## Background
Growers with small or steep fields pay contractors to spray from the air. A farm equipment brand wants to sell them, through its dealers, a folding, battery-driven crop spraying drone that one person can carry out in a pickup, fill and fly.

A contract maker of outdoor power equipment will build it. That maker has no composite lay-up, and does its final assembly by hand.

## Goals
- Carry 20 litres (20 kg) of liquid.
- Hover with a full tank for 9 minutes on one battery, drawing 5.2 kW.
- Spray at least 3 litres a minute over a swath of at least 4 m, from 3 m above the crop.
- Tell the pilot how much liquid is left.
- Detect obstacles ahead and behind.
- Fold and unfold without tools.
- Let a gloved hand change the battery without tools.

## Constraints
- Volume: 20,000 a year.
- Mass: at most 32 kg with battery and an empty tank.
- Folded size: at most 1.1 m long, 0.9 m wide and 0.9 m high.
- Supply: 52.22 V nominal, to suit the brand's chargers.
- Filling: an opening at least 80 mm across, strainer included.
- Environment: outdoors and wet, in its own spray of crop chemicals, and hosed down after work.
- Cost: at most 3,500 euros at the factory gate, with one battery.

# The design

## Lifting 52 kg for nine minutes

1. **Loads.** 32 kg plus 20 kg of liquid weighs 510 N. With four rotors that is 128 N each in hover. For landing I take 2 g, or 1,020 N.

2. **Four propellers of 1,270 mm.** Each disc covers 1.27 m². Ideal hover power is 128 N × √(128 / (2 × 1.2 × 1.27)) = 0.83 kW, or 3.3 kW for four. At 65% overall efficiency that is 5.1 kW. Six propellers of 0.9 m could survive a failed motor, but have a quarter less disc area. They would need about 6 kW and two more sets of motor, controller and arm. They lose on flight time and cost.

3. **Direct drive.** 1,300 W at an estimated 1,700 rpm is at most 7.3 N m. The 100 x 28 mm outrunner gives 8 N m lasting and 15 N m peak, so full thrust is about twice hover, 260 N. There is no reducer to seal. The lower 6003 bearing takes the thrust, and the upper 6903 floats under a wave spring. A fan on the bell draws air through the windings.

4. **Battery.** Fourteen cells give 52.22 V × 15.5 Ah = 809 Wh. The pack drops onto a floating blade connector between two thumb latches, and its handle leaves 37 mm for a glove.

## Arms that stack instead of colliding

5. **Folding sideways at two levels.** An arm folded downward would strike the ground, since the rear hinge is under 0.4 m high and its rotor 620 mm away. So the arms fold along the body. The front beam sits 150 mm above the rear one. Front arms fall 5 degrees and rear arms rise 7.5, which brings the four motors within 2 mm of one height in flight and stacks the arms when folded. TPU clips hold them.

6. **Stock carbon tube, 45 x 2 mm.** The maker cannot lay up composites, so the arms are straight bought tubes, bonded into cast knuckles. Where a rear tube leaves its knuckle, full thrust gives 260 N × 0.525 m = 137 N m, or 49 MPa on 2,780 mm³. The slots for leads and hose further out leave less section and notch it, so the tube's strength there still has to be worked out. The same tube in aluminium would add 0.8 kg over four arms.

7. **A lock that load pulls shut.** At full thrust the rear joint carries 260 N × 0.62 m = 161 N m. The 52 mm butting ring turns that into 161 / 0.026 = 6.2 kN of tension, shared by hinge pin and lock. I take half, 3.1 kN, for the lock, whose hook, pins and lugs are yet to be worked out. A steel lever hooks an eccentric catch pin that takes up the play. Its pivot lies just inside the line of pull, so load closes it. A sensor reports an open lock.

## A frame that tools can pay for

8. **Two die-cast side frames on two extruded beams.** Moulded carbon sides are ruled out by the maker, and milling 40,000 side frames a year from plate would spend the cost target on machine time. One A380 casting per side carries ribs, hinge pads, clip seats and leg cradles.

9. **Legs.** Each side stands on one bent 22 x 1.5 mm aluminium tube with two rubber feet. Its bends and screw holes must be checked by calculation for the 2 g landing before release.

## Twenty litres that move and corrode

10. **Blow-moulded HDPE tank.** Its full liquid centre lies about 30 mm behind the rotors' middle, so trim changes little as it empties. It stands on two rails, each on a 50 kg load cell. With liquid, tank and pumps each cell bears about 12 kg, and the cells report what is left. Two knobs release the tank.

11. **Spinning discs under the rear rotors.** A nozzle boom would need folds of its own and would tie droplet size to flow. Two discs 1.41 m apart use the downwash to spread the spray, and their speed sets the droplets. At 1.5 l/min each, a 30 mm radius and 15,000 rpm, torque is 0.025 kg/s × 0.03² × 1,571 = 0.035 N m, against 0.09 rated.

12. **Magnet-coupled pumps.** No shaft passes through the casing, so its joint needs only a static O-ring. 1.5 l/min at 2 bar is 5 W. Even at 15% efficiency that is 0.027 N m at 12,000 rpm, against 0.06 rated.

## Wires in a wet arm

13. **Wiring and hoses.** Two AWG10 wires feed each arm, sized for a lasting 30 A. Slack for the fold lies in a loose coil inside the tube. Rear arms also hold a 10 x 8 hose. Rubber bungs grip loom and hose, and keep liquid from the controller.

14. **A sealed nose.** It holds power, spray and flight boards above a drained belly. Radars look out from the nose's top and the rear crossbar. The pilot camera's tilt needs at most 0.035 kg × 9.81 m/s² × 0.02 m = 0.007 N m, against 0.03 rated.

## Making

- **Die-cast A380:** side frames, hinge roots, knuckles, stator hubs, bells, propeller hubs and controller housings. Walls have draft; bearing seats, forks, butting faces, threads and reamed holes are cut.
- **Moulded glass-filled nylon:** blades, fans, motor clamps and stalks. Blades are cored from below, and clamps split on the tube's axis.
- **Moulded ASA and PP:** nose covers, pumps and spray heads.
- **Extruded 6061, sawn, then milled or drilled:** beams and seat rails.
- **Stamped sheet:** board tray, pump plate, radar bracket and clamp plates.
- **Die-cut foam and rubber:** most gaskets and all bungs.
- **Bought:** motor sets, bearings, tubes, cells, radars, cameras, valves and load cells.

## Assembly and service

1. Screw side frames to beams; add hinge roots, legs and crossbar.
2. Build each motor and arm on the bench, then pin the arm to its root. Turn the catch pin until the hook has no play, then bond it.
3. Fit flow meter, battery socket, guides and clips.
4. Fit load cells and rails; lower in the tank with its pumps.
5. Fit the board tray, lay looms and hoses, and close the nose.
6. Close the controllers, then fit propellers and finally the battery.

In service the tank lifts out once the battery is out and its knobs, leads and hoses are off. An atomizer comes off at a plug pair inside the arm.

## Check against the brief

- **20 litres:** met; the mark lies 60 mm below the tank's main top.
- **Mass, 32 kg:** missed. The parts and wires add up to an estimated 35 kg. 3 kg must go, and whatever a larger pack adds, first from the castings, whose walls have to be worked out anew for full thrust and landing.
- **9 minutes at 5.2 kW:** missed at that mass. 52 kg would give 9.3 minutes to a flat battery; 55 kg needs 5.7 kW and gives 8.5. Hover torque rises to 7.7 N m, close to the motor's rating. Without the 3 kg it is 7.3 N m and 9.3 minutes again, both still to be tested in hover, since rotor speed and efficiency are estimates; a pack that also leaves charge to land has to be worked out, its weight included.
- **3 l/min and 4 m swath:** to be tested.
- **Liquid left:** measured by the load cells; accuracy in flight to be tested.
- **Obstacles:** radars and cameras fitted; range to be tested.
- **Folding and battery change without tools:** met; hand levers, clips and thumb latches do it. Changing the battery with gloves isn't shown, and latches and handle have to be tested for it.
- **Folded size:** met, about 0.88 x 0.74 x 0.78 m against 1.1 x 0.9 x 0.9 m.
- **One person:** missed by hand; 35 kg is well over the 25 kg usually advised as the most for one person to lift, so loading a pickup alone needs a ramp or hoist.
- **52.22 V:** met, 14 × 3.73 V; plug and charging limit have yet to be matched to the brand's chargers.
- **Filling:** met; 89 mm at the strainer's floor, its narrowest place, against 80 mm.
- **Wet use and washing:** to be tested. The windings are cooled by open air and protected only by varnish; if they fail, the stator must be potted and its cooling worked out again.
- **20,000 a year:** the main shapes come from permanent tools; output to be tested.
- **Cost:** not shown; parts, tools and labour must be costed against 3,500 euros before release. Four rotors, cast frames and stock tubes serve it.

Trade-offs, each with its remedy: losing one rotor brings the aircraft down, so the pilot must mark a field and clear it of people, with a strip of 20 m around it, and the flight controller keeps the aircraft inside the field, at no more than 5 m/s and 10 m above the ground. When one rotor fails, it stops the other three. The fall then takes √(2 × 10 / 9.81) = 1.4 s and carries the aircraft 5 × 1.4 = 7 m; the other 13 m are an estimate for its swerve before they stop and for sliding, still to be tested on a steep field. The arm feeds have no fuses of their own, because a blown one would do the same. A short could burn them, so each needs one that full thrust can't blow. There is no stop button on board; the remote stops the motors, and the flight controller also stops them when the link fails for half a second on the ground.

To do next:

1. Settle castings, pack and fuses. The model below has none of these changes yet, and they hold up its release. So do the strength sums for slotted tubes, lock and legs, and the costing.
2. Program and test the flight controller's three safeguards: its limits of place, speed and height, the stop after a rotor fails, and the stop on the ground. Test the width of the strip with them; all of these hold up delivery.

design.py (build123d, millimetres) builds the pieces and their assembly, and ends with product, the parts list, where each made piece names the folder of its shop programs. Its other words: bodies: what moves as one, the first standing still; joins: how the copies of a body hold; joints: a tree, each at 0 in the pose drawn; stops: copies that meet at the end of a range; springs: their two ends; order: each copy with the way it comes from, and how far; show: about six seconds of the product at work; bends: pressed aside as the other moves; limbs: a latch, tab or flap that bends as part of its piece; carries: the load of its use; yearly: how many are made in a year; spec: the ratings, loads, sizes and flows of such a product; drives: what moves each axis; tools: tool points with their payload; balances: it walks, flies, swims or balances; harnesses: wires and cables with their ends, holds and runs, cut to length. Part 1 of 5:

FILE: design.py
"""Folding four-rotor crop spraying drone with a 20 litre tank. +x is forward, +y is left, the feet stand on z = 0."""
import math
from functools import cache

from build123d import *


ADD, CUT, KEEP = Mode.ADD, Mode.SUBTRACT, Mode.INTERSECT
LEFT, RIGHT = 1, -1
SIDES = (LEFT, RIGHT)
POWDER_COAT = 0.07
PITCH = {3: 0.5, 4: 0.7, 5: 0.8, 6: 1, 8: 1.25, 10: 1}  # the hose fittings have a fine thread


def corners(x, y):
    return [(x, y), (-x, y), (-x, -y), (x, -y)]


def circle_of(radius, count, first=0):
    return [(radius * math.cos(a), radius * math.sin(a)) for a in (math.radians(first + 360 * k / count) for k in range(count))]


# Frame
BEAM_HALF, BEAM_W, BEAM_H, BEAM_WALL = 140, 44, 58, 2
BEAM_PORTS = corners(17, 24)
BEAM_WINDOW_Y, BEAM_WINDOW, EDGING_T = 92, (74, 32), 1  # cable ways, lined with rubber
BEAM_TOP_SCREWS, BEAM_UNDER_SCREWS = (28, 62, 100), (28, 58, 102)  # to each side
SIDE_DEPTH, SIDE_WALL, PAD_WALL, SIDE_DRAFT = 25, 3.4, 5, 1.5
RAIL_SLOPE, RAIL_H, RAIL_AT = 13, 48, (-45, 416)
RAIL_RIBS, CLIP_RIBS, EAR_DEPTH = (-145, -52, 5, 57, 100, 160, 220, 274, 369), (220, 57), 22

# Arms: the cross beam that carries each, heading from the nose, rise, lengths from the beam, roll of hinge and motor, fold, storage clip from the hinge
FRONT = dict(beam=(324, 524), heading=60, rise=-5, hinge=80, length=672, hinge_roll=4, motor_roll=0, pin=1, fold=120, clip=156)
REAR = dict(beam=(-205, 374), heading=131, rise=7.5, hinge=90, length=710, hinge_roll=2, motor_roll=-3, pin=-1, fold=131, clip=240)
ARMS = {"front right": (FRONT, RIGHT), "front left": (FRONT, LEFT), "rear left": (REAR, LEFT), "rear right": (REAR, RIGHT)}
ARM_START_Y = 147
TUBE_D, TUBE_BORE, SLEEVE_D = 45, 41, 52
SOCKET_D, SOCKET_FROM, SOCKET_TO = 45.2, 15, 95
TUBE_SCREW_X, TUBE_SCREW_Z = 78, 29
FLANGE_T = 6
ROOT_FLANGE, ROOT_SCREWS = (-40, 51, 40), [(y, z) for y in (-20, 32) for z in (-33.5, 33.5)]  # seen along the arm
PIN_Y, PIN_D, BUSH_D, LUG_R, LUG_NOSE = 37, 10, 12, 10, 9.4
FORK_GAP, FORK_OUT, BARREL_H = 36, 49.8, 33.8
HEEL, STOP_RIB_END, RIM_RELIEF = 20, -14.5, 0.2  # folded, the knuckle's heel lies on a rib of the root
BUTT_STOCK = 0.3  # both butting faces are milled, and left bare of powder
CATCH, LEVER_PIVOT, DOWEL_D, LOCK_LUG_T = (-10.5, -35), (22, -33.5), 6, 10
PIN_L, CATCH_BODY, CATCH_THROW, CATCH_SLOT = 20, (7.9, LOCK_LUG_T), 0.8, 1  # the catch pin is an eccentric that sets the lock free of play
LEVER_BACK, LEVER_END, LEVER_SWING = -45.5, 88, 14
SPRING_X, SPRING_SEAT, SPRING_D, SPRING_WIRE, SPRING_FREE = 50, -27, 10, 1.1, 23
SENSOR_X, SENSOR_FACE, SENSOR_L = -19.5, -44.7, 27.5  # arm lock sensor under the lever's nose
CLIP_W, CLIP_T, CLIP_MOUTH = 30, 6, 36  # jaws that hold a folded arm
CLIP_REACH, CLIP_RISE, CLIP_FOOT, CLIP_SCREWS = 107.4, 69, (44, 40, 5), [(14, 0), (-14, 0)]  # from its foot on the rail to the tube's axis

# Motor
BASE_TOP, BASE_SIZE, BASE_TAPER, CLAMP_GAP = 30, (100, 78, 30), 5, 0.5
CAP_BOTTOM, CAP_SIZE, CAP_TAPER = -30, (94.8, 72.8, 27.4), 8
LIMITER_L, CLAMP_SQUEEZE = 45, 0.3  # on the tube, cap and base stand this much taller than their sleeves, and the screws draw it up
MOTOR_SCREWS, MOTOR_SCREW_SEAT = corners(20, 28.5), BASE_TOP - LIMITER_L - CLAMP_SQUEEZE
LIMITER_D, LIMITER_FLANGE, MOTOR_PIN_X, MOTOR_PIN_L = 8, (11, 1), -30, 55  # sleeves round the screws, and a steel pin through the tube
TUBE_END = 50
HUB_SEAT_D, HUB_TOP, DISH_D = 42, 73, 130
LOWER_BEARING, UPPER_BEARING = (17, 22.8, 35, 10), (17, 21.2, 30, 7)  # 6003 and 6903, both sealed and of C3 clearance: bore, inner ring, outside, width
LOWER_BEARING_Z, UPPER_BEARING_Z = 33, 62
WAVE_SPRING, WAVE_SPRING_ROOM = (29.6, 24, 0.3), 2  # the lower bearing locates the rotor; the upper one floats under this spring
STATOR_D, STATOR_Z, STATOR_H = 100, 45, 28
RING_D, RING_SEAT_D, RING_TOP = 112, 107, 78
BELL_TOP, FAN_D, FAN_SCREWS = 86, 146, circle_of(44, 6)
SHAFT_SEAT_D, SPIGOT_D = 20, 24

# Propeller
PROP_SCREWS, PIVOT_R, BLADE_FOLD = circle_of(17, 4, 45), 42, 113
BLADE_Z, ROOT_T, CLAMP_T, CLAMP_PLATE_T, CLAMP_R = 127, 10, 5, 3, 19
FRICTION_WASHER, SHIM_T = (34, 12.2, 1), 0.5
DISC_SPRING, DISC_SPRING_ROOM = (25, 12.2, 0.7), 1.1  # 1.6 free: it presses with 540 N, and the blade turns at 0.8 N m
CLAMP_HIGH = BLADE_Z + ROOT_T / 2 + FRICTION_WASHER[2]
CLAMP_LOW = 2 * BLADE_Z - CLAMP_HIGH - SHIM_T - DISC_SPRING_ROOM
# from the pivot: distance, chord, pitch angle, thickness, rise, sweep back. In flight the blades cone further up
BLADE = [(9, 28, 0, 9, 0, 0), (36, 34, 3, 9, 0, 0), (70, 58, 13, 7.5, 0, 4), (115, 86, 18, 5.8, 1, 9), (170, 89, 16.5, 5.4, 3, 10), (260, 78, 13.5, 4.9, 6, 8),
         (370, 63, 10.5, 4.4, 11, 6), (480, 48, 8.5, 3.5, 17, 5), (555, 37, 7.3, 2.8, 22, 6), (593, 20, 7, 2.2, 25, 11)]
ROTOR_ANGLES, ROTOR_HANDS = (88, 115, 138, 160), (-1, 1, -1, 1)  # blades from the nose; 1 turns anticlockwise

# Speed controller
ESC_X, ESC_SIZE, ESC_SEAM, ESC_TOP = -205, (146, 62, 8), 40, 68
TRAY_FOOT, TRAY_FLOOR = (146.8, 62.8, 8.4), 10
ESC_SCREWS, STRAP_SCREWS = corners(68.5, 22), corners(24, 30)
ESC_BOARD, ESC_BOARD_Z, ESC_BOARD_SCREWS = (118, 50), 50, corners(54, 20)
ESC_SLOT_X, ARM_SLOT, HOSE_SLOT_X, HOSE_SLOT = -44, (55, 23), -100, (56, 25)
ESC_GASKET_T, ESC_GASKET_ROOM, ESC_COLLAR_D, SLOT_LIP = 1.5, 1, 4.8, 1.4
BUNG_X, BUNG_T, BUNG_LOOM, BUNG_HOSE = -110, 10, (0, 9), (0, -11)  # a rubber bung in the tube grips loom and hose
SLOT_BUNG_X, BUNG_LEAD = -136, (-7, 5)  # from a rear motor: a second bung shuts the hose's slot off from the plug pair and the controller
BOARD_T = 1.6

# Atomizer: heights from the arm's axis
STALK_SCREWS, STALK_FLANGE_Z, STALK_END = corners(28, 15), CAP_BOTTOM - 4.5, -135
VALVE_Z, FEED_X = -39, -27
SPRAY_MOTOR_D, HEAD_Z, RING_Z, DISC_Z = 38, -178, -190, -201
SPRAY_MOTOR_SCREWS, HEAD_SCREWS = [(0, 9), (0, -9)], [(0, 14), (0, -14)]

# Landing gear: the tube's corners in its own plane
LEG_D, LEG_WALL, LEG_BEND = 22, 1.5, 45
LEG_PATH = [(-190, 302), (-358, 0), (-220, 0), (-155, 60), (238, 60), (299, 0), (400, 0), (398, 125), (336, 452)]
LEG_Y, LEG_Z, LEG_TOE, LEG_LEAN = 218, 22, 2.5, 9
FEET_X, LEG_CAP_AT, LEG_SCREW_PITCH = (-256, 336), 38, 40
CROSSBAR_D, CROSSBAR_AT, CROSSBAR_GAP = 14, 158, 13
TEE_SCREWS = [(24, 13), (24, -13), (-19, 0)]
REAR_RADAR_DROP, REAR_RADAR_SWING, REAR_RADAR_HALF, RADAR_BOLT_Y = 60, 33, 54, 32
FRONT_RADAR_SIZE, REAR_RADAR_SIZE = (100, 152), (82, 108)  # across, long with the base
RADAR_BASE = 10
COMPASS_Y, COMPASS_SIZE = 96, (26, 34, 20)  # under the crossbar, far from the heavy currents

# Tank
TANK_WALL, TANK_HALF, TANK_REAR, TANK_FRONT, TANK_TOP = 3, 175, -222, 138, 624
LEDGE_Z, WAIST_HALF, SUMP_HALF, SUMP_X, SUMP_Z = 425, 106, 62, (-20, 108), 170
LEVEL_TICKS = (474, 521, 564)  # 10, 15 and 20 litres
LIQUID_CENTRE = [-29, 0, 446]
NECK_AT, NECK_TILT, NECK_D, NECK_H = (-128, 0, 640), 8, 116, 24
CELL_Y, CELL_SEAT_SCREWS, CELL_FRAME_SCREWS, CELL_DROP = 127, (190, 220), (280, 310), 48  # along the ledge: the live end lies under the liquid's centre
LEDGE_DRAFT, LEDGE_KEEL = 1, 0.7
SEAT_L, SEAT_DROP, SEAT_T, CELL_H = 230, 9, 2.5, 25  # the rails that the tank stands on, one on each load cell
KNOB_AT, KNOB_REACH = (163, -15), 60  # the knobs that hold it there
TANK_INSERT, INSERT_POCKET = (12, 12), 14  # set hot into blind pockets of the wall, which stays unbroken
TANK_PANEL, PANEL_DEPTH = [(-178, 462), (50, 514), (38, 548), (-7, 569), (-178, 556)], 2
DRAIN_X, DRAIN_D, DRAIN_THREAD = 50, 44, (52, 3)
PLATE_SCREWS_X, PLATE_SCREW_Z, PLATE_TAB = (5, 31), 23, (-4, 40, 31)  # the tabs lie against the sump: from, to, height
SHEET_T = 2

# Pump
PUMP_AT, PUMP_INLET_Z, PUMP_TOP = (72, 96), 22, 49
CHAMBER_AT, CHAMBER_D, PUMP_OUTLET = (0, -7), 48, (0, -26)
PUMP_SCREWS = [(x, y + CHAMBER_AT[1]) for x, y in corners(22.5, 22.5)]
PUMP_FEET = [(14, -10), (-14, -10)]
FITTING_D, FITTING_THREAD, FITTING_H, PORT_H = 10, 6.5, 17, 12  # screw-in hose fittings and their bosses

# Battery
BATTERY_AT, BATTERY_SIZE, BATTERY_DEPTH, LID_H = (198, 0, 558), (98, 244, 14), 236, 42
BATTERY_FLANGE, BATTERY_SCREWS, HANDLE_Y = (104, 272, 16), corners(34, 129), 88
BUTTON_AT, BUTTON_D, BUTTON_SKIN = (-26, 92), 12, (20, 1)  # the power button, under a bonded membrane
LID_WALL, LID_SADDLE, LID_END_W = 2.6, 20, 60
CASE_FLANGE_T, CONNECTOR_HOOD, CONNECTOR_WINDOW = 4.5, (60, 84, 8), (20, 66, 4)
LID_GASKET_T, LID_GASKET_ROOM = 2, 1.4
LATCH_ROOT, LATCH_TOP, LATCH_T, LATCH_BARB, LATCH_SWING = -48, 46, 3, 5.5, 6  # the barb reaches 4.5 mm over the lid's flange
GUIDE_SCREWS_Z, SOCKET_X = (-72, -100), 70  # from the battery's seam and middle

# Nose
NOSE_WALL, NOSE_TOP, NOSE_FLOOR, NOSE_HALF = 2.5, 628, 430, 172
NOSE_REAR, NOSE_FRONT, SEAM_Z, SEAM_SLOPE, FACE_LEAN = 256, 512, 548, 9, 8
NOSE_SHOULDER, NOSE_CHEEK = (392, NOSE_HALF), (NOSE_FRONT, 80)
RADAR_X, RTK_AT, RTK_Z = 402, (345, 138), NOSE_TOP
NOSE_SCREW, RADAR_SEAT_T = (468, 82), 4
FACE_SIZE, FACE_DEPTH, FACE_DROP = (54, 126, 12), 24, 39
LENS_AT, LAMP_AT, FACE_SCREW = (-10, 42), (11, 22), (12, 48)  # on the front cover, down and across
DOWN_VISION_X, GIMBAL_X = 372, 432
TRAY_FRONT, TRAY_HALF, STANDOFF_H = 488, 72, 8
TRAY_PILLAR, DAMPER, BELLY_DRAIN = (468, 62), (8, 8, 3.5), (345, 30)  # the flight controller hangs on dampers: across, high, stud
SEAL_T, SEAL_SQUEEZE = 2.4, 0.3  # rubber between hood, belly and beam
BOARDS = {"Power board": (428, 112, 128, 1), "Spray board": (384, 70, 128, -1), "Avionics board": (454, 60, 100, -1)}  # middle, length, width, above or under the tray
ANTENNAS_ALONG, MOUNTS_ALONG = (-75, 315), (40, 190)  # under the rail
TRAY_MOUNT, TRAY_MOUNT_TURN = (360.5, 63), 65


def point(place, x=0, y=0, z=0):
    return (place * Pos(x, y, z)).position


def way(place, x=0, y=0, z=0):
    return (point(place, x, y, z) - place.position).normalized()


def along_arm(arm, side, distance, roll):
    x, z = arm["beam"]
    return Pos(x, side * ARM_START_Y, z) * Rot(Z=side * arm["heading"]) * Rot(Y=-arm["rise"]) * Rot(X=side * roll) * Pos(X=distance)


def hinge_place(arm, side):
    """On the butting faces: x along the arm, the hinge pin on the +y side."""
    return along_arm(arm, side, arm["hinge"], arm["hinge_roll"]) * Rot(X=0 if arm["pin"] * side > 0 else 180)


def clip_place(arm, side):
    """On a storage clip's foot: x along the folded arm, y toward its level, z outward."""
    folded = hinge_place(arm, side) * Pos(Y=PIN_Y) * Rot(Z=arm["fold"]) * Pos(arm["clip"], -PIN_Y)
    along = way(folded, side)
    return Plane(folded.position, (along.X, 0, along.Z), (0, side, 0)).location * Pos(0, -CLIP_RISE, -CLIP_REACH)


def on_leg(start, end, distance):
    """A place on the landing tube: x along it, z square to its plane."""
    (x0, z0), (x1, z1) = LEG_PATH[start], LEG_PATH[end]
    return Pos(x0, z0) * Rot(Z=math.degrees(math.atan2(z1 - z0, x1 - x0))) * Pos(X=distance)


# Places
FLIP = Rot(X=180)
HINGES = [hinge_place(arm, side) for arm, side in ARMS.values()]
PINS = [along_arm(arm, side, arm["hinge"], arm["hinge_roll"]) * Pos(Y=arm["pin"] * side * PIN_Y) for arm, side in ARMS.values()]
CLIPS = [clip_place(arm, side) for arm, side in ARMS.values()]
MOTORS = [along_arm(arm, side, arm["length"], arm["motor_roll"]) for arm, side in ARMS.values()]
ROTORS = [motor * Rot(Z=angle - side * arm["heading"]) for motor, angle, (arm, side) in zip(MOTORS, ROTOR_ANGLES, ARMS.values())]
PIVOTS = [rotor * Rot(Z=turn) * Pos(PIVOT_R, 0, BLADE_Z) for rotor in ROTORS for turn in (0, 180)]
ESCS = [motor * Pos(X=ESC_X) for motor in MOTORS]
SPRAYERS = MOTORS[2:]
BEAMS = [Pos(arm["beam"][0], 0, arm["beam"][1]) for arm in (FRONT, REAR)]
SIDE_FRAMES = [Pos(Y=side * BEAM_HALF) * Rot(X=90) for side in SIDES]
RAIL = Pos(*RAIL_AT) * Rot(Z=RAIL_SLOPE)  # in a side frame
LEGS = [Pos(0, side * LEG_Y, LEG_Z) * Rot(Z=side * LEG_TOE) * Rot(X=90 + side * LEG_LEAN) for side in SIDES]
LEG_SEATS = [on_leg(0, 1, LEG_CAP_AT), on_leg(-1, -2, LEG_CAP_AT)]  # in a landing frame
LEG_CAPS = [leg * seat * Rot(X=180 * (side == LEFT)) for leg, side in zip(LEGS, SIDES) for seat in LEG_SEATS]
FEET = [Pos(point(leg, x)) * Rot(Z=side * LEG_TOE) for leg, side in zip(LEGS, SIDES) for x in FEET_X]
TEE_ON_LEGS = [leg * on_leg(0, 1, CROSSBAR_AT) for leg in LEGS]
TEES = [Plane(at.position, (0, -side, 0), way(at, 1).cross(Vector(0, -side, 0))).location for at, side in zip(TEE_ON_LEGS, SIDES)]
CROSSBAR_HALF = TEES[0].position.Y - CROSSBAR_GAP
CROSSBAR = Pos(TEES[0].position.X, 0, TEES[0].position.Z) * Rot(Y=REAR_RADAR_SWING)
REAR_RADAR = CROSSBAR * Pos(0, -REAR_RADAR_HALF, -REAR_RADAR_DROP) * Rot(X=-90)
FRONT_RADAR = Pos(RADAR_X, 0, NOSE_TOP)
COMPASS = CROSSBAR * Pos(Y=COMPASS_Y)
LEDGE = Pos(TANK_REAR, 0, LEDGE_Z) * Rot(Y=-RAIL_SLOPE)
NECK = Pos(*NECK_AT) * Rot(Y=-NECK_TILT)
PUMP_PLATE = Pos(Z=SUMP_Z - 1)
PUMPS = [PUMP_PLATE * Pos(PUMP_AT[0], side * PUMP_AT[1]) * Rot(Z=90 + 90 * side) for side in SIDES]
BATTERY = Pos(*BATTERY_AT)
GUIDES = [BATTERY * Rot(Z=90 - 90 * side) * Pos(Y=BEAM_HALF) * Rot(X=90) for side in SIDES]
SEAM = Pos(NOSE_FRONT, 0, SEAM_Z) * Rot(Y=SEAM_SLOPE)
FACE = Pos(NOSE_FRONT, 0, SEAM_Z) * Rot(Y=90 + FACE_LEAN) * Pos(X=FACE_DROP)
BEAM_X, BEAM_TOP, BEAM_UNDER = FRONT["beam"][0], FRONT["beam"][1] + BEAM_H / 2, FRONT["beam"][1] - BEAM_H / 2
TRAY = Pos(Z=BEAM_UNDER - SHEET_T / 2)
BOARD_PLACES = {name: TRAY * Pos(X=x) * Rot(X=90 - 90 * up) * Pos(Z=DAMPER[1] + SHEET_T / 2 if name == "Avionics board" else STANDOFF_H - SHEET_T / 2)
                for name, (x, _, _, up) in BOARDS.items()}
BOARD_HOLES = {name: corners(length / 2 - 5, width / 2 - 5) for name, (_, length, width, _) in BOARDS.items()}
BOARD_POSTS = [BOARD_PLACES[name] * Pos(*at) for name in BOARDS for at in BOARD_HOLES[name]]
GIMBAL = Pos(GIMBAL_X, 0, NOSE_FLOOR)


def under_rail(distance, side):
    """On the rail's underside, x forward and z down."""
    return SIDE_FRAMES[side == RIGHT] * RAIL * Pos(distance, -RAIL_H / 2, -side * SIDE_DEPTH / 2) * Rot(X=90 + side * SIDE_DRAFT)


# Sketches and features that many pieces share

def rounded(length, width, radius=0, at=(0, 0)):
    with BuildSketch() as sketch, Locations(at):
        RectangleRounded(length, width, radius) if radius else Rectangle(length, width)
    return sketch.sketch


def oblong(length, width, at=(0, 0), turn=0):
    with BuildSketch() as sketch, Locations(at):
        SlotOverall(length, width, rotation=turn)
    return sketch.sketch


def outline(points, radius=0):
    area = sum(a[0] * b[1] - b[0] * a[1] for a, b in zip(points, [*points[1:], points[0]]))
    with BuildSketch() as sketch:
        Polygon(*(points if area > 0 else points[::-1]), align=None)
        if radius:
            fillet(sketch.vertices(), radius)
    return sketch.sketch


def blank_outline(points):
    """Each corner has its own radius."""
    with BuildSketch() as sketch:
        add(outline([at[:2] for at in points]))
        for x, y, radius in filter(lambda at: at[2], points):
            fillet(sketch.vertices().sort_by_distance((x, y))[0], radius)
    return sketch.sketch


def around(sketch, count, first=0):
    return [Rot(Z=first + 360 * k / count) * sketch for k in range(count)]


def draw(sketch, z0, z1, taper=0, mode=ADD, plane=Plane.XY):
    """Extrudes a sketch, or a list of them, from z0 to z1; with a taper it narrows toward z1."""
    faces = [plane.offset(z0) * face for one in (sketch if isinstance(sketch, list) else [sketch]) for face in one.faces()]
    return extrude([face if z1 > z0 else -face for face in faces], abs(z1 - z0), taper=taper, mode=mode)


def posts(points, d, z0, z1, taper=0, mode=ADD, plane=Plane.XY):
    """Round bosses or holes, d across at z0."""
    r0, r1 = d / 2, d / 2 - abs(z1 - z0) * math.tan(math.radians(taper))
    with Locations(*[plane.location * Pos(*at, (z0 + z1) / 2) * Rot(X=180 * (z1 < z0)) for at in points]):
        return Cone(r0, r1, abs(z1 - z0), mode=mode) if taper else Cylinder(r0, abs(z1 - z0), mode=mode)


def disc(d, z0, z1, taper=0, mode=ADD, plane=Plane.XY):
    return posts([(0, 0)], d, z0, z1, taper, mode, plane)


def spin(profile, mode=ADD, place=Location(), radius=0):
    """Revolves an outline of (radius, height) about the z axis of a place."""
    return revolve(place * (Plane.XZ * outline(profile, radius)), Axis.Z.located(place), mode=mode)


def block(x0, x1, y0, y1, z0, z1, mode=ADD):
    return draw(rounded(abs(x1 - x0), abs(y1 - y0), at=((x0 + x1) / 2, (y0 + y1) / 2)), z0, z1, mode=mode)


def facet(at, heading, rise):
    """A plane through a point that faces outward, by heading from +x and rise."""
    return Plane(at, z_dir=way(Rot(Z=heading) * Rot(Y=-rise), 1))


def faceted(facets, radius, wall=0):
    """The body that lies behind all facets and their mirror images, with rounded edges; with a wall, the room inside it."""
    with BuildPart() as body:
        Box(2000, 2000, 2000)
        for plane in facets:
            (x, y, z), (i, j, k) = plane.origin, plane.z_dir
            for side in SIDES if abs(j) > 1e-6 else (LEFT,):
                split(bisect_by=Plane((x, side * y, z), z_dir=(i, side * j, k)).offset(-radius), keep=Keep.BOTTOM)
        offset(amount=radius - wall, kind=Kind.ARC)
    return body.part


def hole(at, along, d, depth, kind="drill"):
    """kind: drill, ream, tap (blind) or through tap."""
    return dict(at=Vector(at), along=Vector(along).normalized(), d=d, depth=depth, kind=kind)


def drill(holes):
    cutters = []
    for h in holes:
        r, depth = h["d"] / 2, h["depth"]
        profile = [(0, -1), (r, -1), (r, depth), (0, depth + 0.6 * r)]
        if h["kind"] == "tap":
            core, run_out = r - PITCH[h["d"]] / 2, depth + 2 * PITCH[h["d"]]
            profile[3:] = [(core, depth), (core, run_out), (0, run_out + 0.6 * core)]
        cutters.append(spin(profile, Mode.PRIVATE, Plane(h["at"], z_dir=h["along"]).location))
    add(cutters, mode=CUT)


def machined(blank, holes):
    with BuildPart() as piece:
        add(blank)
        drill(holes)
    return piece.part


def other_hand(part, plane):
    with BuildPart() as piece:
        mirror(part, about=plane)
    return piece.part


def make_ring(outside, bore, height):
    with BuildPart() as ring:
        disc(outside, 0, height)
        disc(bore, 0, height, mode=CUT)
    return ring.part


# Frame

def beam_section():
    """In the plane across the beam: z, x."""
    with BuildSketch() as section:
        RectangleRounded(BEAM_H, BEAM_W, 5)
        with BuildSketch(mode=CUT) as room:
            Rectangle(BEAM_H - 2 * BEAM_WALL, BEAM_W - 2 * BEAM_WALL)
            with Locations(*[(z, x) for x, z in BEAM_PORTS]):
                Rectangle(9, 9, mode=CUT)
            with GridLocations(BEAM_H, 0, 2, 1):
                Rectangle(9, 10, mode=CUT)  # lands for tapped holes
            fillet(room.vertices(), 1)
    return section.sketch


def beam_holes():
    ports = [hole((x, side * BEAM_HALF, z), (0, -side, 0), 5, 15, "tap") for side in SIDES for x, z in BEAM_PORTS]
    return ports + [hole((0, side * y, up * BEAM_H / 2), (0, 0, -up), 4, 5, "through tap")
                    for up, row in ((1, BEAM_TOP_SCREWS), (-1, BEAM_UNDER_SCREWS)) for y in row for side in SIDES]


def make_cross_beam():
    with BuildPart() as beam:
        draw(beam_section(), -BEAM_HALF, BEAM_HALF, plane=Plane.ZX)
        for side in SIDES:
            draw(rounded(*BEAM_WINDOW, 8, (side * BEAM_WINDOW_Y, 0)), BEAM_W / 2 - 3, BEAM_W / 2, mode=CUT, plane=Plane.YZ)
        drill(beam_holes())
    return beam.part


def make_window_edging():
    def window(grown):
        return rounded(*[size + 2 * grown for size in BEAM_WINDOW], 8 + grown)

    with BuildPart() as edging:
        draw(window(2), 0, EDGING_T)
        draw(window(0), 0, -BEAM_WALL - 0.5)
        draw(window(-EDGING_T), -BEAM_WALL - 0.5, EDGING_T, mode=CUT)
    return edging.part


def flange_plane(arm, above=0):
    """The face of the left side frame, as the hinge root sees it."""
    return Plane(hinge_place(arm, LEFT).inverse() * Plane.ZX.offset(BEAM_HALF + SIDE_DEPTH + above).location)


def on_flange(arm, y, z, above=0):
    plane = flange_plane(arm, above)
    return Vector((plane.origin - Vector(0, y, z)).dot(plane.z_dir) / plane.z_dir.X, y, z)


def flange_on_frame(arm, y, z, above=0):
    at = point(hinge_place(arm, LEFT), *on_flange(arm, y, z, above))
    return at.X, at.Z


def root_screws(arm):
    return [flange_on_frame(arm, y, z, FLANGE_T) for y, z in ROOT_SCREWS]


def fold_stop(arm):
    """The plane in which the heel lies when the arm is folded."""
    return Plane(Pos(Y=PIN_Y) * Rot(Z=arm["fold"]) * Pos(Y=LUG_R + POWDER_COAT) * Rot(X=-90))


def root_casting(arm):
    """Drawn along the arm; every wall grows toward the flange."""
    y0, y1, half = ROOT_FLANGE
    reach, grown = -120, 120 * math.tan(math.radians(0.8))
    with BuildSketch() as lug:
        add(outline([(reach, 6), (-4, 8), (0, PIN_Y - LUG_R + 0.6), (LUG_NOSE, PIN_Y - LUG_R + 0.8), (LUG_NOSE, PIN_Y + LUG_R - 0.8), (reach, PIN_Y + LUG_R + 2)]))
        fillet(lug.vertices().group_by(Axis.X)[-1], 6.6)
    with BuildPart() as root:
        draw(rounded(y1 - y0 + grown, 2 * half + grown, 9, ((y0 + y1) / 2, 0)), reach, 0, 0.8, plane=Plane.YZ)
        split(bisect_by=flange_plane(arm, FLANGE_T), keep=Keep.BOTTOM)
        disc(SLEEVE_D + 2 * grown, reach, BUTT_STOCK, 0.8, plane=Plane.YZ)
        for up in SIDES:
            with BuildPart():  # fork lug
                draw(lug.sketch, 0, up * 30)
                draw(outline([(reach, up * 16.6), (12, up * 17.8), (12, up * 25.1), (reach, up * 26.3)]), -60, 0, mode=KEEP, plane=Plane.XZ)
        draw(rounded(19, 44, 3, (17.3, 0)), reach, -2, 0.6, plane=Plane.YZ)  # web between the lugs
        with BuildPart():  # stop rib
            draw(rounded(29, 8.6, 2, (35.5, 0)), reach, STOP_RIB_END, 0.6, plane=Plane.YZ)
            split(bisect_by=fold_stop(arm))
        draw(rounded(23, LOCK_LUG_T + 0.4, 2, (LEVER_BACK + 12.5, 0)), -50, -0.5, 0.8, plane=Plane.YZ)  # lug of the catch pin
        disc(TUBE_BORE + 3 + 2 * grown, reach, BUTT_STOCK, 0.8, CUT, Plane.YZ)
        draw(rounded(28, 43, 7, (8.4, 0)), reach, -6, 0.8, CUT, Plane.YZ)  # cores the lugs' feet
        for up in SIDES:
            foot = on_flange(arm, PIN_Y - 3.5, up * 21.5)
            with BuildPart(mode=CUT):
                draw(oblong(25, 4.8, (foot.Y, foot.Z)), foot.X - 14, foot.X + 20, 1.5, plane=Plane.YZ)
                split(bisect_by=flange_plane(arm, FLANGE_T + 1), keep=Keep.BOTTOM)
        draw(oblong(15, 5, (CATCH[1] - 0.5, 0)), on_flange(arm, CATCH[1], 0).X - 12, SENSOR_X - 5, 1.5, CUT, Plane.YZ)  # cores the catch lug's foot
        split(bisect_by=flange_plane(arm), keep=Keep.TOP)
    return root.part


def root_holes(arm):
    down = (0, 0, -1)
    return [hole((0, PIN_Y, FORK_OUT / 2), down, PIN_D, FORK_OUT + 2, "ream"), hole((CATCH[0], CATCH[1] + CATCH_THROW, LOCK_LUG_T / 2), down, CATCH_BODY[0] + 0.1, LOCK_LUG_T + 2, "ream"),
            hole((SENSOR_X, SENSOR_FACE, 0), (0, 1, 0), 4.1, SENSOR_L - 4),
            *[hole(on_flange(arm, y, z, FLANGE_T), -flange_plane(arm).z_dir, 5.5, FLANGE_T + 1) for y, z in ROOT_SCREWS]]


@cache
def hinge_root(arm_name):
    arm = ARMS[arm_name][0]
    with BuildPart() as root:
        add(root_casting(arm))
        floor = PIN_Y - LUG_R - 0.6
        for up in SIDES:
            draw(oblong(60, 12, (up * (FORK_GAP / 2 - 6), 0), 90), floor, 60, mode=CUT, plane=Plane.ZX)
            draw(rounded(14, 34, 6, (up * (FORK_OUT / 2 + 7), 2)), floor, 60, mode=CUT, plane=Plane.ZX)
        disc(SLEEVE_D + 0.8, 0, 1, mode=CUT, plane=Plane.YZ)
        drill(root_holes(arm))
    return root.part


def make_front_left_root():
    return hinge_root("front left")


def make_rear_left_root():
    return hinge_root("rear left")


def make_front_right_root():
    return other_hand(hinge_root("front left"), Plane.XY)


def make_rear_right_root():
    return other_hand(hinge_root("rear left"), Plane.XY)


def leg_seats_on_frame():
    return [SIDE_FRAMES[1].inverse() * cap for cap in LEG_CAPS[2:]]


def clip_seats_on_frame():
    return [SIDE_FRAMES[1].inverse() * clip_place(arm, RIGHT) for arm in (FRONT, REAR)]


def web_screws():
    """Screws through a side frame's web: into the beams, the load cell and the battery guide."""
    beams = [(arm["beam"][0] + x, arm["beam"][1] + z) for arm in (FRONT, REAR) for x, z in BEAM_PORTS]
    cell = [(at.X, at.Z) for at in (point(LEDGE, u, 0, -CELL_DROP) for u in CELL_FRAME_SCREWS)]
    return beams, cell, [(BATTERY_AT[0], BATTERY_AT[2] + z) for z in GUIDE_SCREWS_Z]


def side_frame_casting():
    """The right one: a web on the inner side, with ribs, pads and leg cradles that stand outward."""
    y0, y1, half = ROOT_FLANGE
    beams, cell, guide = web_screws()

    def pad(arm, inset):
        return outline([flange_on_frame(arm, y, z) for y, z in ((y0 + inset, inset - half), (y1 - inset, inset - half), (y1 - inset, half - inset), (y0 + inset, half - inset))], 9 - inset)

    def ear(seat, inset):
        at, heading = point(seat, -14), way(seat, 1)
        return Pos(at.X, at.Y) * Rot(Z=math.degrees(math.atan2(heading.Y, heading.X))) * rounded(100 - 2 * inset, 36 - 2 * inset, 9 - inset)

    with BuildPart() as frame:
        for seat in leg_seats_on_frame():
            draw(ear(seat, 0), 0, EAR_DEPTH, 1.5)
            draw(ear(seat, SIDE_WALL), EAR_DEPTH, SIDE_WALL, 2, CUT)
            for x in (-LEG_SCREW_PITCH / 2, LEG_SCREW_PITCH / 2):
                at = point(seat, x, 0, -LEG_D / 2 - point(seat, x, 0, -LEG_D / 2).Z / 2)
                posts([(at.X, at.Y)], 13, SIDE_WALL, EAR_DEPTH, 2)
                posts([(at.X, at.Y)], 3, 0, EAR_DEPTH, 0.6, CUT)
            disc(LEG_D, -LEG_CAP_AT - 1, 60, mode=CUT, plane=Plane(seat * Rot(Y=90)))
        draw(RAIL * rounded(520, RAIL_H + 0.6, at=(110, 0)), 0, SIDE_DEPTH, SIDE_DRAFT)
        draw([RAIL * rounded(end - start - SIDE_WALL, RAIL_H - 2 * SIDE_WALL, 4, ((start + end) / 2, 0)) for start, end in zip(RAIL_RIBS, RAIL_RIBS[1:])], SIDE_DEPTH, SIDE_WALL, 2, CUT)
        draw([RAIL * rounded(12, 6, 2, (distance, 3.5 - RAIL_H / 2)) for distance in (*ANTENNAS_ALONG, *MOUNTS_ALONG)], SIDE_WALL, SIDE_DEPTH - 5, 2)
        draw(RAIL * oblong(12, 6, (-112, 20.3)), 0, SIDE_DEPTH, 1.5)  # fills the wedge between rail and pad
        for arm in (FRONT, REAR):
            draw(pad(arm, -1.5), 0, SIDE_DEPTH, 1.5)
            draw(pad(arm, 2), SIDE_DEPTH, PAD_WALL, 2, CUT)
            draw([oblong(14, 11.6, (x, z + math.copysign(0.6, z - arm["beam"][1])), 90) for x, z in root_screws(arm)], 0, SIDE_DEPTH, 1.5)
            posts(root_screws(arm), 4, SIDE_DEPTH, SIDE_DEPTH - 13, 1.5, CUT)
            posts(root_screws(arm), 6, 0, 6.5, 4, CUT)
            draw(rounded(38, 34, 10, arm["beam"]), PAD_WALL, 0, 4, CUT)
        for seat, rib in zip(clip_seats_on_frame(), CLIP_RIBS):
            screws = [tuple(point(seat, *at))[:2] for at in CLIP_SCREWS]
            draw(RAIL * rounded(6, RAIL_H - 3, 1, (rib, 0)), 0, seat.position.Z, 2)
            posts(screws, 12, 0, seat.position.Z, 2)
            posts(screws, 4, seat.position.Z, seat.position.Z - 15, 1.5, CUT)
            posts(screws, 6, 0, seat.position.Z - 19, 4, CUT)
        posts(beams, 6.1, PAD_WALL, 0, 3, CUT)
        posts(cell, 6, SIDE_WALL, 0, 4, CUT)
        posts(guide, 5, SIDE_WALL, 0, 4, CUT)
    return frame.part


def side_frame_holes():
    holes = [hole((*at, SIDE_DEPTH), (0, 0, -1), 5, 14, "tap") for arm in (FRONT, REAR) for at in root_screws(arm)]
    holes += [hole(point(seat, side * LEG_SCREW_PITCH / 2, 0, -LEG_D / 2), way(seat, z=-1), 5, 22, "through tap") for seat in leg_seats_on_frame() for side in SIDES]
    holes += [hole(point(seat, *at), (0, 0, -1), 5, 13, "tap") for seat in clip_seats_on_frame() for at in CLIP_SCREWS]
    under = [SIDE_FRAMES[1].inverse() * under_rail(distance, RIGHT) for distance in (*ANTENNAS_ALONG, *MOUNTS_ALONG)]
    return holes + [hole(at.position, way(at, z=-1), 4, 9, "through tap") for at in under]


@cache
def make_right_side_frame():
    return machined(side_frame_casting(), side_frame_holes())


def make_left_side_frame():
    return other_hand(make_right_side_frame(), Plane.XY)


# Folding arm

def knuckle_casting():
    with BuildPart() as knuckle:
        for up in SIDES:
            draw(outline([(2 * RIM_RELIEF, 16), (44, 16), (HEEL, PIN_Y + LUG_R), (2 * RIM_RELIEF, PIN_Y + LUG_R)]), 0, up * BARREL_H / 2, 1)
            draw(outline([(4.6, 12), (42, 12), (HEEL - 2, 43), (9.6, 43), (9.8, 33), (4.6, 28.5)], 1.5), up * BARREL_H / 2, up * 2, 2, CUT)
            posts([(0, PIN_Y)], 2 * LUG_R - 0.2, 0, up * BARREL_H / 2, 1)
            posts([(0, PIN_Y)], 11, up * BARREL_H / 2, 0, 2, CUT)
            draw(outline([(1, -22), (1, LEVER_BACK), (9, LEVER_BACK), (27, -41), (32, -34), (36, -22)]), 0, up * LOCK_LUG_T / 2, 2)
            draw(rounded(10, 14, 2, (9.6, -33.4)), up * LOCK_LUG_T / 2, up * 2, 5, CUT)
            posts([(29, -28.2)], 4.4, up * LOCK_LUG_T / 2, up * 2, 5, CUT)
            posts([LEVER_PIVOT], DOWEL_D - 0.6, up * LOCK_LUG_T / 2, 0, 3, CUT)
            posts([(TUBE_SCREW_X, 0)], 14, up * 20, up * TUBE_SCREW_Z, 5)
        disc(SLEEVE_D, -BUTT_STOCK, SOCKET_TO, plane=Plane.YZ)
        block(-BUTT_STOCK, RIM_RELIEF, 8, SLEEVE_D / 2 + 0.5, -30, 30, CUT)  # the faces butt far from the pin
        posts([(SPRING_X, 0)], SPRING_D + 1, 22, -SPRING_SEAT, plane=Plane.XZ)
        posts([(SPRING_X, 0)], 7, -SPRING_SEAT, 3 - SPRING_SEAT, 10, plane=Plane.XZ)
        spin([(0, -BUTT_STOCK), (22.2, -BUTT_STOCK), (TUBE_BORE / 2 + 0.4, 2), (TUBE_BORE / 2, SOCKET_FROM), (21.3, SOCKET_FROM), (22.3, SOCKET_TO), (0, SOCKET_TO)], CUT, Rot(Y=90))
    return knuckle.part


def knuckle_holes():
    return [hole((0, PIN_Y, BARREL_H / 2), (0, 0, -1), BUSH_D, BARREL_H + 2, "ream"), hole((*LEVER_PIVOT, LOCK_LUG_T / 2), (0, 0, -1), DOWEL_D - 0.02, LOCK_LUG_T + 2, "ream"),
            *[hole((TUBE_SCREW_X, 0, up * TUBE_SCREW_Z), (0, 0, -up), 5, 8, "through tap") for up in SIDES]]


def make_knuckle():
    with BuildPart() as knuckle:
        add(knuckle_casting())
        spin([(0, SOCKET_FROM), (SOCKET_D / 2, SOCKET_FROM), (SOCKET_D / 2, SOCKET_TO - 0.6), (SOCKET_D / 2 + 0.6, SOCKET_TO), (0, SOCKET_TO)], CUT, Rot(Y=90))
        disc(SLEEVE_D + 0.8, 0, -1, mode=CUT, plane=Plane.YZ)
        drill(knuckle_holes())
    return knuckle.part


def lever_casting():
    """A channel over the knuckle's lug. Both cheeks hook the catch pin, and their ramps let it snap shut."""
    hook, throat, tip, nose = CATCH[0] - DOWEL_D / 2, CATCH[1] - DOWEL_D / 2 - CATCH_THROW - 0.2, CATCH[1] + 4, SENSOR_X - 4
    heel = point(Pos(*LEVER_PIVOT) * Rot(Z=-LEVER_SWING), LEVER_END - LEVER_PIVOT[0], -SLEEVE_D / 2 - LEVER_PIVOT[1])  # meets the sleeve when pressed
    back = LEVER_BACK - 3
    with BuildPart() as lever:
        draw(outline([(nose, back), (heel.X + 0.3, back), (heel.X, heel.Y), (heel.X - 6, heel.Y), (30, -28.3), (14, -27.5), (-3, -30), (hook + DOWEL_D + 1.5, throat), (hook + 0.06, throat),
                      (hook - 0.07, tip), (hook - 2.5, tip), (hook - 7, tip - 4.5), (nose + 0.3, throat - 4)]), -PIN_L, PIN_L)
        draw(rounded(PIN_L + 0.6, 140, at=(0, 35)), back, -26, 1.5, KEEP, Plane.ZX)
        draw(rounded(LOCK_LUG_T + 2.2, 114, 2, (0, heel.X - 61)), -26, LEVER_BACK, 2, CUT, Plane.ZX)
        posts([(0, SPRING_X)], 7, LEVER_BACK, LEVER_BACK + 3, 10, plane=Plane.ZX)
    return lever.part


def lever_holes():
    return [hole((*LEVER_PIVOT, PIN_L / 2), (0, 0, -1), DOWEL_D + 0.1, PIN_L + 2, "ream")]


def make_lock_lever():
    return machined(lever_casting(), lever_holes())


def make_catch_pin():
    """About its body, which is turned in the root until the hook has no play, and then bonded."""
    (body, width), end = CATCH_BODY, PIN_L / 2
    with BuildPart() as pin:
        posts([(0, -CATCH_THROW)], DOWEL_D, -end, end)
        chamfer(pin.edges().filter_by(GeomType.CIRCLE), 0.3)
        disc(body, -width / 2, width / 2)
        block(-CATCH_SLOT / 2, CATCH_SLOT / 2, -body, body, end - CATCH_SLOT, end, CUT)
    return pin.part


def make_lock_spring():
    return make_ring(SPRING_D, SPRING_D - 2 * SPRING_WIRE, SPRING_SEAT - LEVER_BACK)


def make_lock_sensor():
    with BuildPart() as sensor:
        disc(4, 0, SENSOR_L)
        disc(6.5, SENSOR_L - 4.7, SENSOR_L)
    return sensor.part


def make_storage_clip():
    """Hard polyurethane: the folded arm's tube springs its jaws apart, and comes out at a pull of 35 N."""
    (length, width, thick), r, lip = CLIP_FOOT, TUBE_D / 2, (CLIP_MOUTH + CLIP_T) / 2 + 0.5
    axis, mouth = Plane.YZ.shift_origin((0, CLIP_RISE, CLIP_REACH)), math.sqrt((r + CLIP_T / 2 + 1) ** 2 - lip ** 2)
    with BuildPart() as clip:
        for side in SIDES:
            draw(outline([(-18, 1), (18, 1), (CLIP_RISE + 6, CLIP_REACH - r), (CLIP_RISE - r + 3, CLIP_REACH - 9)]), 0, side * 8, 1, plane=Plane.YZ)
            draw(outline([(-10.5, thick), (15.5, thick), (CLIP_RISE - 3, CLIP_REACH - 29), (CLIP_RISE - 21, CLIP_REACH - 20)], 2), side * 8, side * 2, 2, CUT, Plane.YZ)
            draw(rounded(width, 2 * thick, 2), 0, side * length / 2, 0.6, plane=Plane.YZ)
            disc(TUBE_D + 2 * CLIP_T, 0, side * CLIP_W / 2, 0.6, plane=axis)
            disc(TUBE_D, side * CLIP_W / 2, 0, 0.6, CUT, axis)
            draw(outline([(0, 0), (2 * lip, 2 * mouth), (-2 * lip, 2 * mouth)]), side * CLIP_W / 2, 0, 0.6, CUT, axis)
            posts([(lip, mouth), (-lip, mouth)], CLIP_T + 1, 0, side * CLIP_W / 2, 0.6, plane=axis)  # round lips lead the tube in
        split(bisect_by=Plane.XY)
        posts(CLIP_SCREWS, 5.5, 0, thick, 0.6, CUT)
    return clip.part


def make_arm_tube(arm, side):
    """About the motor's axis; the knuckle's holes are turned to the hinge's roll."""
    knuckle = along_arm(arm, side, arm["length"], arm["motor_roll"]).inverse() * hinge_place(arm, side)
    with BuildPart() as tube:
        disc(TUBE_D, knuckle.position.X + SOCKET_FROM, TUBE_END, plane=Plane.YZ)
        disc(TUBE_BORE, knuckle.position.X, TUBE_END, mode=CUT, plane=Plane.YZ)
        posts([(TUBE_SCREW_X, 0)], 5.2, -30, 30, mode=CUT, plane=Plane(knuckle))
        posts([(MOTOR_PIN_X, 0)], DOWEL_D + 0.05, -30, 30, mode=CUT)
        draw(oblong(*ARM_SLOT, (ESC_X + ESC_SLOT_X, 0)), 0, 30, mode=CUT)
        if arm is REAR:
            draw(oblong(*HOSE_SLOT, (HOSE_SLOT_X, 0)), 0, -30, mode=CUT)
    return tube.part


def make_slot_edging():
    """Where hose and lead leave a rear arm."""
    def slot(grown):
        return oblong(*[size + 2 * grown for size in HOSE_SLOT], (HOSE_SLOT_X, 0))

    with BuildPart() as edging:
        draw(slot(2), 0, -30)
        saddle(TUBE_D, length=300)
        draw(slot(0), 0, -30)
        saddle(TUBE_D + 2 * EDGING_T, KEEP, 300)
        saddle(TUBE_BORE - 1, length=300)
        draw(slot(-EDGING_T), 0, -30, mode=CUT)
    return edging.part


def make_arm_end_cap():
    with BuildPart() as cap:
        spin([(18.6, -12), (20.1, -12), (20.3, -11), (20.5, 0), (23, 0), (22.6, 5), (18, 9), (5, 11), (0, 11), (0, 9), (5, 9), (16, 7), (18.3, 4)])
    return cap.part


# Landing gear

def landing_tube():
    with BuildPart() as frame:
        with BuildLine() as path:
            FilletPolyline(*LEG_PATH, radius=LEG_BEND)
        with BuildSketch(Plane(on_leg(0, 1, 0) * Rot(Y=90))):
            Circle(LEG_D / 2)
            Circle(LEG_D / 2 - LEG_WALL, mode=CUT)
        sweep(path=path.wire())
    return frame.part


def landing_holes():
    tops = [hole(point(seat, side * LEG_SCREW_PITCH / 2, 0, LEG_D / 2), (0, 0, -1), 5.5, LEG_D + 1) for seat in LEG_SEATS for side in SIDES]
    return tops


def make_landing_frame():
    return machined(landing_tube(), landing_holes())


def make_leg_cap():
    with BuildPart() as cap:
        disc(LEG_D + 7, -36, 36, plane=Plane.YZ)
        draw(rounded(72, 36, 6), 2, 5, 2)
        draw(rounded(72, 36, 6), 2, 20, 2, KEEP)
        posts([(side * LEG_SCREW_PITCH / 2, 0) for side in SIDES], 13, 8, 15, 5)
        disc(LEG_D, -40, 40, mode=CUT, plane=Plane.YZ)
        posts([(side * LEG_SCREW_PITCH / 2, 0) for side in SIDES], 5.7, 15, 5, 0.6, CUT)
    return cap.part


def make_foot():
    """A rubber sleeve, slit on top, that is opened over the skid and bonded."""
    with BuildPart() as foot:
        with BuildSketch(mode=Mode.PRIVATE) as section:
            Circle(LEG_D / 2 + 3)
            add(outline([(-13, -4), (-15, -LEG_Z), (15, -LEG_Z), (13, -4)], 2))
            Circle(LEG_D / 2 + 0.1, mode=CUT)
            add(rounded(6, 10, at=(0, LEG_D / 2)), mode=CUT)
            for side in SIDES:
                add(oblong(8, 4, (side * 6.5, 6 - LEG_Z)), mode=CUT)
        draw(section.sketch, -16, 16, plane=Plane.YZ)
    return foot.part


TEE_LEG = Plane(TEES[0].inverse() * TEE_ON_LEGS[0] * Rot(Y=90))


def tee_half(up):
    """The front half takes the screws' heads, and the rear half their threads. The same pair serves both legs, turned round on one."""
    with BuildPart() as half:
        disc(LEG_D + 6, -40, 40, plane=TEE_LEG)
        disc(CROSSBAR_D + 6, 0, 50, plane=Plane.YZ)
        block(-30, 50, -30, 30, 0, up * 4)
        draw(outline([(-25, -8), (-14, -22), (29, -19), (40, -10), (40, 10), (29, 19), (-10, 22), (-25, 8)], 4), up * CLAMP_GAP, up * 16, 2, KEEP)
        if up < 0:
            posts(TEE_SCREWS, 8.6, -3, -13, 1)
        disc(LEG_D, -40, 40, mode=CUT, plane=TEE_LEG)
        disc(CROSSBAR_D, 0, 50, mode=CUT, plane=Plane.YZ)
        posts(TEE_SCREWS, 4.6 if up > 0 else 3.5, 0, up * 13, 0.6, CUT)
    return half.part


def make_front_tee_half():
    return tee_half(1)


def make_rear_tee_half():
    return tee_half(-1)


def crossbar_holes():
    return [hole((0, y, CROSSBAR_D / 2), (0, 0, -1), 4.5, CROSSBAR_D + 1) for y in (-RADAR_BOLT_Y, RADAR_BOLT_Y, COMPASS_Y)]


def make_crossbar():
    with BuildPart() as bar:
        disc(CROSSBAR_D, -CROSSBAR_HALF, CROSSBAR_HALF, plane=Plane.ZX)
        disc(CROSSBAR_D - 2 * LEG_WALL, -CROSSBAR_HALF, CROSSBAR_HALF, mode=CUT, plane=Plane.ZX)
        drill(crossbar_holes())
    return bar.part


RADAR_SCREWS, RADAR_PORT = [(0, 14), (0, -14)], 12
RADAR_BRACKET_W, RADAR_BRACKET_END = 36, -REAR_RADAR_DROP - 22


def make_radar_bracket():
    """About the crossbar's axis."""
    top, out = -CROSSBAR_D / 2, REAR_RADAR_HALF + SHEET_T
    with BuildPart() as bracket:
        draw(rounded(2 * out, 200, 2 * SHEET_T + 1, (0, top - 100)), -RADAR_BRACKET_W / 2, RADAR_BRACKET_W / 2, plane=Plane.YZ)
        draw(rounded(2 * REAR_RADAR_HALF, 200, SHEET_T + 1, (0, top - SHEET_T - 100)), -20, 20, mode=CUT, plane=Plane.YZ)
        split(bisect_by=Plane.XY.offset(RADAR_BRACKET_END))
        posts([(0, side * RADAR_BOLT_Y) for side in SIDES], 4.5, 0, -12, mode=CUT)
        posts([(x, y - REAR_RADAR_DROP) for x, y in RADAR_SCREWS], 4.5, 0, 70, mode=CUT, plane=Plane.XZ)
        posts([(0, -REAR_RADAR_DROP)], RADAR_PORT, 0, 70, mode=CUT, plane=Plane.XZ)
        posts([(0, -REAR_RADAR_DROP)], 4.5, 0, -70, mode=CUT, plane=Plane.XZ)
    return bracket.part

def radome(d, length, boss):
    with BuildPart() as dome:
        disc(d, RADAR_BASE, length, 1)
        fillet(dome.edges().sort_by(Axis.Z)[-1], 10)
        with BuildPart(mode=CUT) as room:
            disc(d - 4, RADAR_BASE, length - 2, 1)
            fillet(room.edges().sort_by(Axis.Z)[-1], 8)
        if boss:
            disc(9, length - 1, length - 14, 1)
            disc(3.4, length, length - 12, 0.5, CUT)
    return dome.part


def make_front_radome():
    return radome(*FRONT_RADAR_SIZE, boss=False)


def make_rear_radome():
    return radome(*REAR_RADAR_SIZE, boss=True)


def make_radar(d, length):
    """Base, scanning drive and antenna panel"""
    with BuildPart() as radar:
        disc(d + 2, 0, RADAR_BASE)
        disc(d - 4.3, RADAR_BASE, RADAR_BASE + 8, 1)
        disc(36, RADAR_BASE, RADAR_BASE + 22)
        block(-5, 5, 10 - d / 2, d / 2 - 10, RADAR_BASE + 22, length - 18)
        posts(RADAR_SCREWS, 4, 0, 10, mode=CUT)
    return radar.part


def make_compass():
    """About the crossbar's axis, which its saddle lies against."""
    length, width, height = COMPASS_SIZE
    with BuildPart() as compass:
        draw(rounded(length, width, 5), -3, -3 - height, 2)
        disc(CROSSBAR_D, -width, width, mode=CUT, plane=Plane.ZX)
        disc(4, 0, -height, mode=CUT)
    return compass.part


# Motor

def saddle(d, mode=CUT, length=160):
    disc(d, -length / 2, length / 2, mode=mode, plane=Plane.YZ)


def make_motor_base():
    length, width, radius = BASE_SIZE
    with BuildPart() as base:
        draw(rounded(*BASE_SIZE), BASE_TOP, CLAMP_GAP, BASE_TAPER)
        with BuildPart(mode=CUT):
            draw(rounded(length - 6, width - 6, radius - 3), BASE_TOP, CLAMP_GAP + 3, BASE_TAPER)
            saddle(TUBE_D + 6)
            for x, _ in MOTOR_SCREWS[:2]:
                for side in SIDES:
                    draw(rounded(2.8, 30, at=(x, side * 28)), 0, BASE_TOP, 0.6, CUT)
            posts([*MOTOR_SCREWS, (MOTOR_PIN_X, 0)], LIMITER_D + 5.6, 0, BASE_TOP, 0.6, CUT)
        spin([(14.8, 19), (17.5, 19), (17.32, BASE_TOP), (17.32, LOWER_BEARING_Z - 0.5), (16.9, LOWER_BEARING_Z), (15.1, LOWER_BEARING_Z)])  # pilots the hub and backs its bearing
        saddle(TUBE_D)
        posts([(MOTOR_PIN_X, 0)], DOWEL_D + 0.05, BASE_TOP, 20, mode=CUT)
        posts(MOTOR_SCREWS, LIMITER_D + 0.7, BASE_TOP, 0, 0.5, CUT)
    return base.part


def make_motor_cap():
    length, width, radius = CAP_SIZE
    with BuildPart() as cap:
        draw(rounded(*CAP_SIZE), -CLAMP_GAP, CAP_BOTTOM, CAP_TAPER)
        fillet(cap.edges().group_by(Axis.Z)[0], 4)
        with BuildPart(mode=CUT):
            draw(rounded(length - 6, width - 6, radius - 3), -CLAMP_GAP, CAP_BOTTOM + 3, CAP_TAPER)
            posts(MOTOR_SCREWS, LIMITER_D + 5.4, MOTOR_SCREW_SEAT, 0, 0.6, CUT)
            posts([(MOTOR_PIN_X, 0)], DOWEL_D + 6, CAP_BOTTOM, CAP_BOTTOM + 10, 1, CUT)
            posts(STALK_SCREWS, 8, CAP_BOTTOM, CAP_BOTTOM + 10, 1, CUT)
            for x, y in MOTOR_SCREWS:
                draw(oblong(37, 17.6, (x, math.copysign(abs(y) + 10, y)), 90), CAP_BOTTOM, MOTOR_SCREW_SEAT + 3, 1, CUT)
            for x, _ in MOTOR_SCREWS[:2]:
                draw(rounded(2.8, width, at=(x, 0)), CAP_BOTTOM, 0, 0.6, CUT)
        saddle(TUBE_D)
        for x, y in MOTOR_SCREWS:
            draw(oblong(32, 12, (x, math.copysign(abs(y) + 10, y)), 90), CAP_BOTTOM, MOTOR_SCREW_SEAT, 1, CUT)
        posts(MOTOR_SCREWS, LIMITER_D + 0.45, 0, MOTOR_SCREW_SEAT, 0.5, CUT)
        posts([(MOTOR_PIN_X, 0)], DOWEL_D + 0.05, CAP_BOTTOM + 3, 0, mode=CUT)
        posts(STALK_SCREWS, 2.9, CAP_BOTTOM, CAP_BOTTOM + 20, 0.5, CUT)
    return cap.part


def make_limiter():
    """Its flange squeezes cap and base onto the tube until its end meets the stator hub; then the screw tightens metal on metal."""
    (flange, thick), length = LIMITER_FLANGE, LIMITER_L
    with BuildPart() as limiter:
        disc(flange, -thick, 0)
        disc(LIMITER_D, 0, length)
        chamfer(limiter.edges().sort_by(Axis.Z)[-1], 0.3)
        disc(5.2, -thick, length, mode=CUT)
    return limiter.part


def make_wave_spring():
    outside, bore, thick = WAVE_SPRING
    low, high, step = -0.1, WAVE_SPRING_ROOM + 0.1 - thick, (outside + bore) / 8
    wave = [(k * step + crest, high if k % 2 else low) for k in range(-2, 3) for crest in (-1.5, 1.5)]
    with BuildPart() as spring:
        draw(outline([*wave, *[(x, z + thick) for x, z in wave[::-1]]]), -outside, outside, plane=Plane.XZ)
        disc(outside, -1, 3, mode=KEEP)
        disc(bore, -1, 3, mode=CUT)
    return spring.part


HUB_VENTS = 8


def hub_vents():
    with BuildPart() as vents:
        draw(around(rounded(15, 24, 3, (50.5, 0)), HUB_VENTS), 41, 29, 3)
    return vents.part


def hub_casting():
    rim = DISH_D / 2
    with BuildPart() as hub:
        spin([(17, BASE_TOP - 0.5), (41, BASE_TOP - 0.5), (42.5, BASE_TOP + 0.3), (rim - 4, 36), (rim - 1, 42), (rim, 66), (rim - 2, 66), (rim - 3.4, 43), (rim - 5.5, 38.3),
              (41, 33), (24.6, 33), (24, STATOR_Z + 0.5), (22.2, STATOR_Z + 0.5), (21.5, HUB_TOP), (13.2, HUB_TOP), (13, 70.5), (14.2, 70.5), (14.5, UPPER_BEARING_Z - 1), (15.2, UPPER_BEARING_Z - 2), (15.7, 42.5), (16.6, 42.5)])
        posts(MOTOR_SCREWS, 11, 32, 40, 3)
        posts(MOTOR_SCREWS, 4, 40, BASE_TOP - 0.5, 2, CUT)
        add(hub_vents(), mode=CUT)
    return hub.part


def hub_bore():
    """Seats of both bearings, cut from the foot in one chucking: radius, height."""
    low, high = LOWER_BEARING[2] / 2 - 0.01, UPPER_BEARING[2] / 2 + 0.005  # N7 and H7
    shoulder, lip = LOWER_BEARING_Z + LOWER_BEARING[3], UPPER_BEARING_Z + UPPER_BEARING[3] + WAVE_SPRING_ROOM
    return [(low + 0.5, BASE_TOP), (low, BASE_TOP + 0.5), (low, shoulder), (16, shoulder), (16, UPPER_BEARING_Z - 2), (high, UPPER_BEARING_Z), (high, lip), (12.5, lip)]


def hub_seat():
    return [(HUB_SEAT_D / 2 - 0.6, HUB_TOP), (HUB_SEAT_D / 2, HUB_TOP - 0.6), (HUB_SEAT_D / 2, STATOR_Z), (25, STATOR_Z)]


def hub_holes():
    return [hole((*at, BASE_TOP), (0, 0, 1), 5, 10.5, "through tap") for at in MOTOR_SCREWS]


def make_stator_hub():
    with BuildPart() as hub:
        add(hub_casting())
        split(bisect_by=Plane.XY.offset(BASE_TOP))
        spin([(0, BASE_TOP), *hub_bore(), (0, hub_bore()[-1][1])], CUT)
        spin([*hub_seat(), (25, HUB_TOP)], CUT)
        drill(hub_holes())
    return hub.part


PHASE_LEADS = (-57, 0, 29)


def make_stator():
    top = STATOR_Z + STATOR_H
    with BuildPart() as stator:
        with BuildSketch(Plane.XY.offset(STATOR_Z)):
            Circle(STATOR_D / 2)
            with PolarLocations(STATOR_D / 2, 36):
                Rectangle(5, 2, mode=CUT)
            with PolarLocations(28, 8):
                Circle(5, mode=CUT)
        extrude(amount=STATOR_H)
        spin([(37, STATOR_Z - 4), (47, STATOR_Z - 4), (47, top + 4), (37, top + 4)])  # windings
        spin([(0, STATOR_Z), (HUB_SEAT_D / 2 + 1, STATOR_Z), (HUB_SEAT_D / 2 + 0.02, STATOR_Z + 1), (HUB_SEAT_D / 2 + 0.02, top), (0, top)], CUT)
        draw(outline([(-45, 42), (-45, 39.5), (-51, 39.5), (-51, 25.5), (PHASE_LEADS[0], 25.5), (PHASE_LEADS[0], 42)]), -9.5, 9.5, plane=Plane.XZ)  # boot of the phase leads
    return stator.part


def make_magnet_ring():
    with BuildPart() as ring:
        disc(RING_D, STATOR_Z - 2, RING_TOP)
        disc(RING_SEAT_D + 0.04, STATOR_Z - 2, RING_TOP, mode=CUT)
        with BuildSketch(Plane.XY.offset(STATOR_Z)), PolarLocations(STATOR_D / 2 + 2.3, 42):
            Rectangle(3.4, 6)
        extrude(amount=STATOR_H)
    return ring.part


BELL_DECK, BELL_RIM = BELL_TOP - 3, RING_TOP - 4


def bell_casting():
    with BuildPart() as bell:
        spin([(9.6, BELL_TOP + 0.5), (23.5, BELL_TOP + 0.5), (24, BELL_DECK), (RING_D / 2 - 0.3, BELL_DECK), (RING_D / 2, RING_TOP - 0.5), (54.2, RING_TOP - 0.5), (54, BELL_RIM),
              (51, BELL_RIM), (50.5, BELL_DECK - 3), (14.5, BELL_DECK - 3), (14, BELL_RIM), (9.1, BELL_RIM)])
        posts(PROP_SCREWS, 10.6, BELL_DECK - 1, BELL_RIM, 3)
        posts(PROP_SCREWS, 4, BELL_RIM, BELL_TOP + 0.5, 2, CUT)
        posts(FAN_SCREWS, 8.4, BELL_DECK, BELL_TOP + 0.5, 3)
        draw(around(outline([(28, -7), (46, -15), (46, 15), (28, 7)], 4), 6, 30), BELL_DECK, BELL_DECK - 3, 5, CUT)
    return bell.part


def bell_register():
    return [(RING_SEAT_D / 2 - 0.5, BELL_RIM), (RING_SEAT_D / 2, BELL_RIM + 0.5), (RING_SEAT_D / 2, RING_TOP), (RING_D / 2 + 1, RING_TOP)]


def bell_bore():
    return [(SHAFT_SEAT_D / 2 + 0.3, BELL_RIM), (SHAFT_SEAT_D / 2, BELL_RIM + 0.3), (SHAFT_SEAT_D / 2, BELL_TOP + 1)]
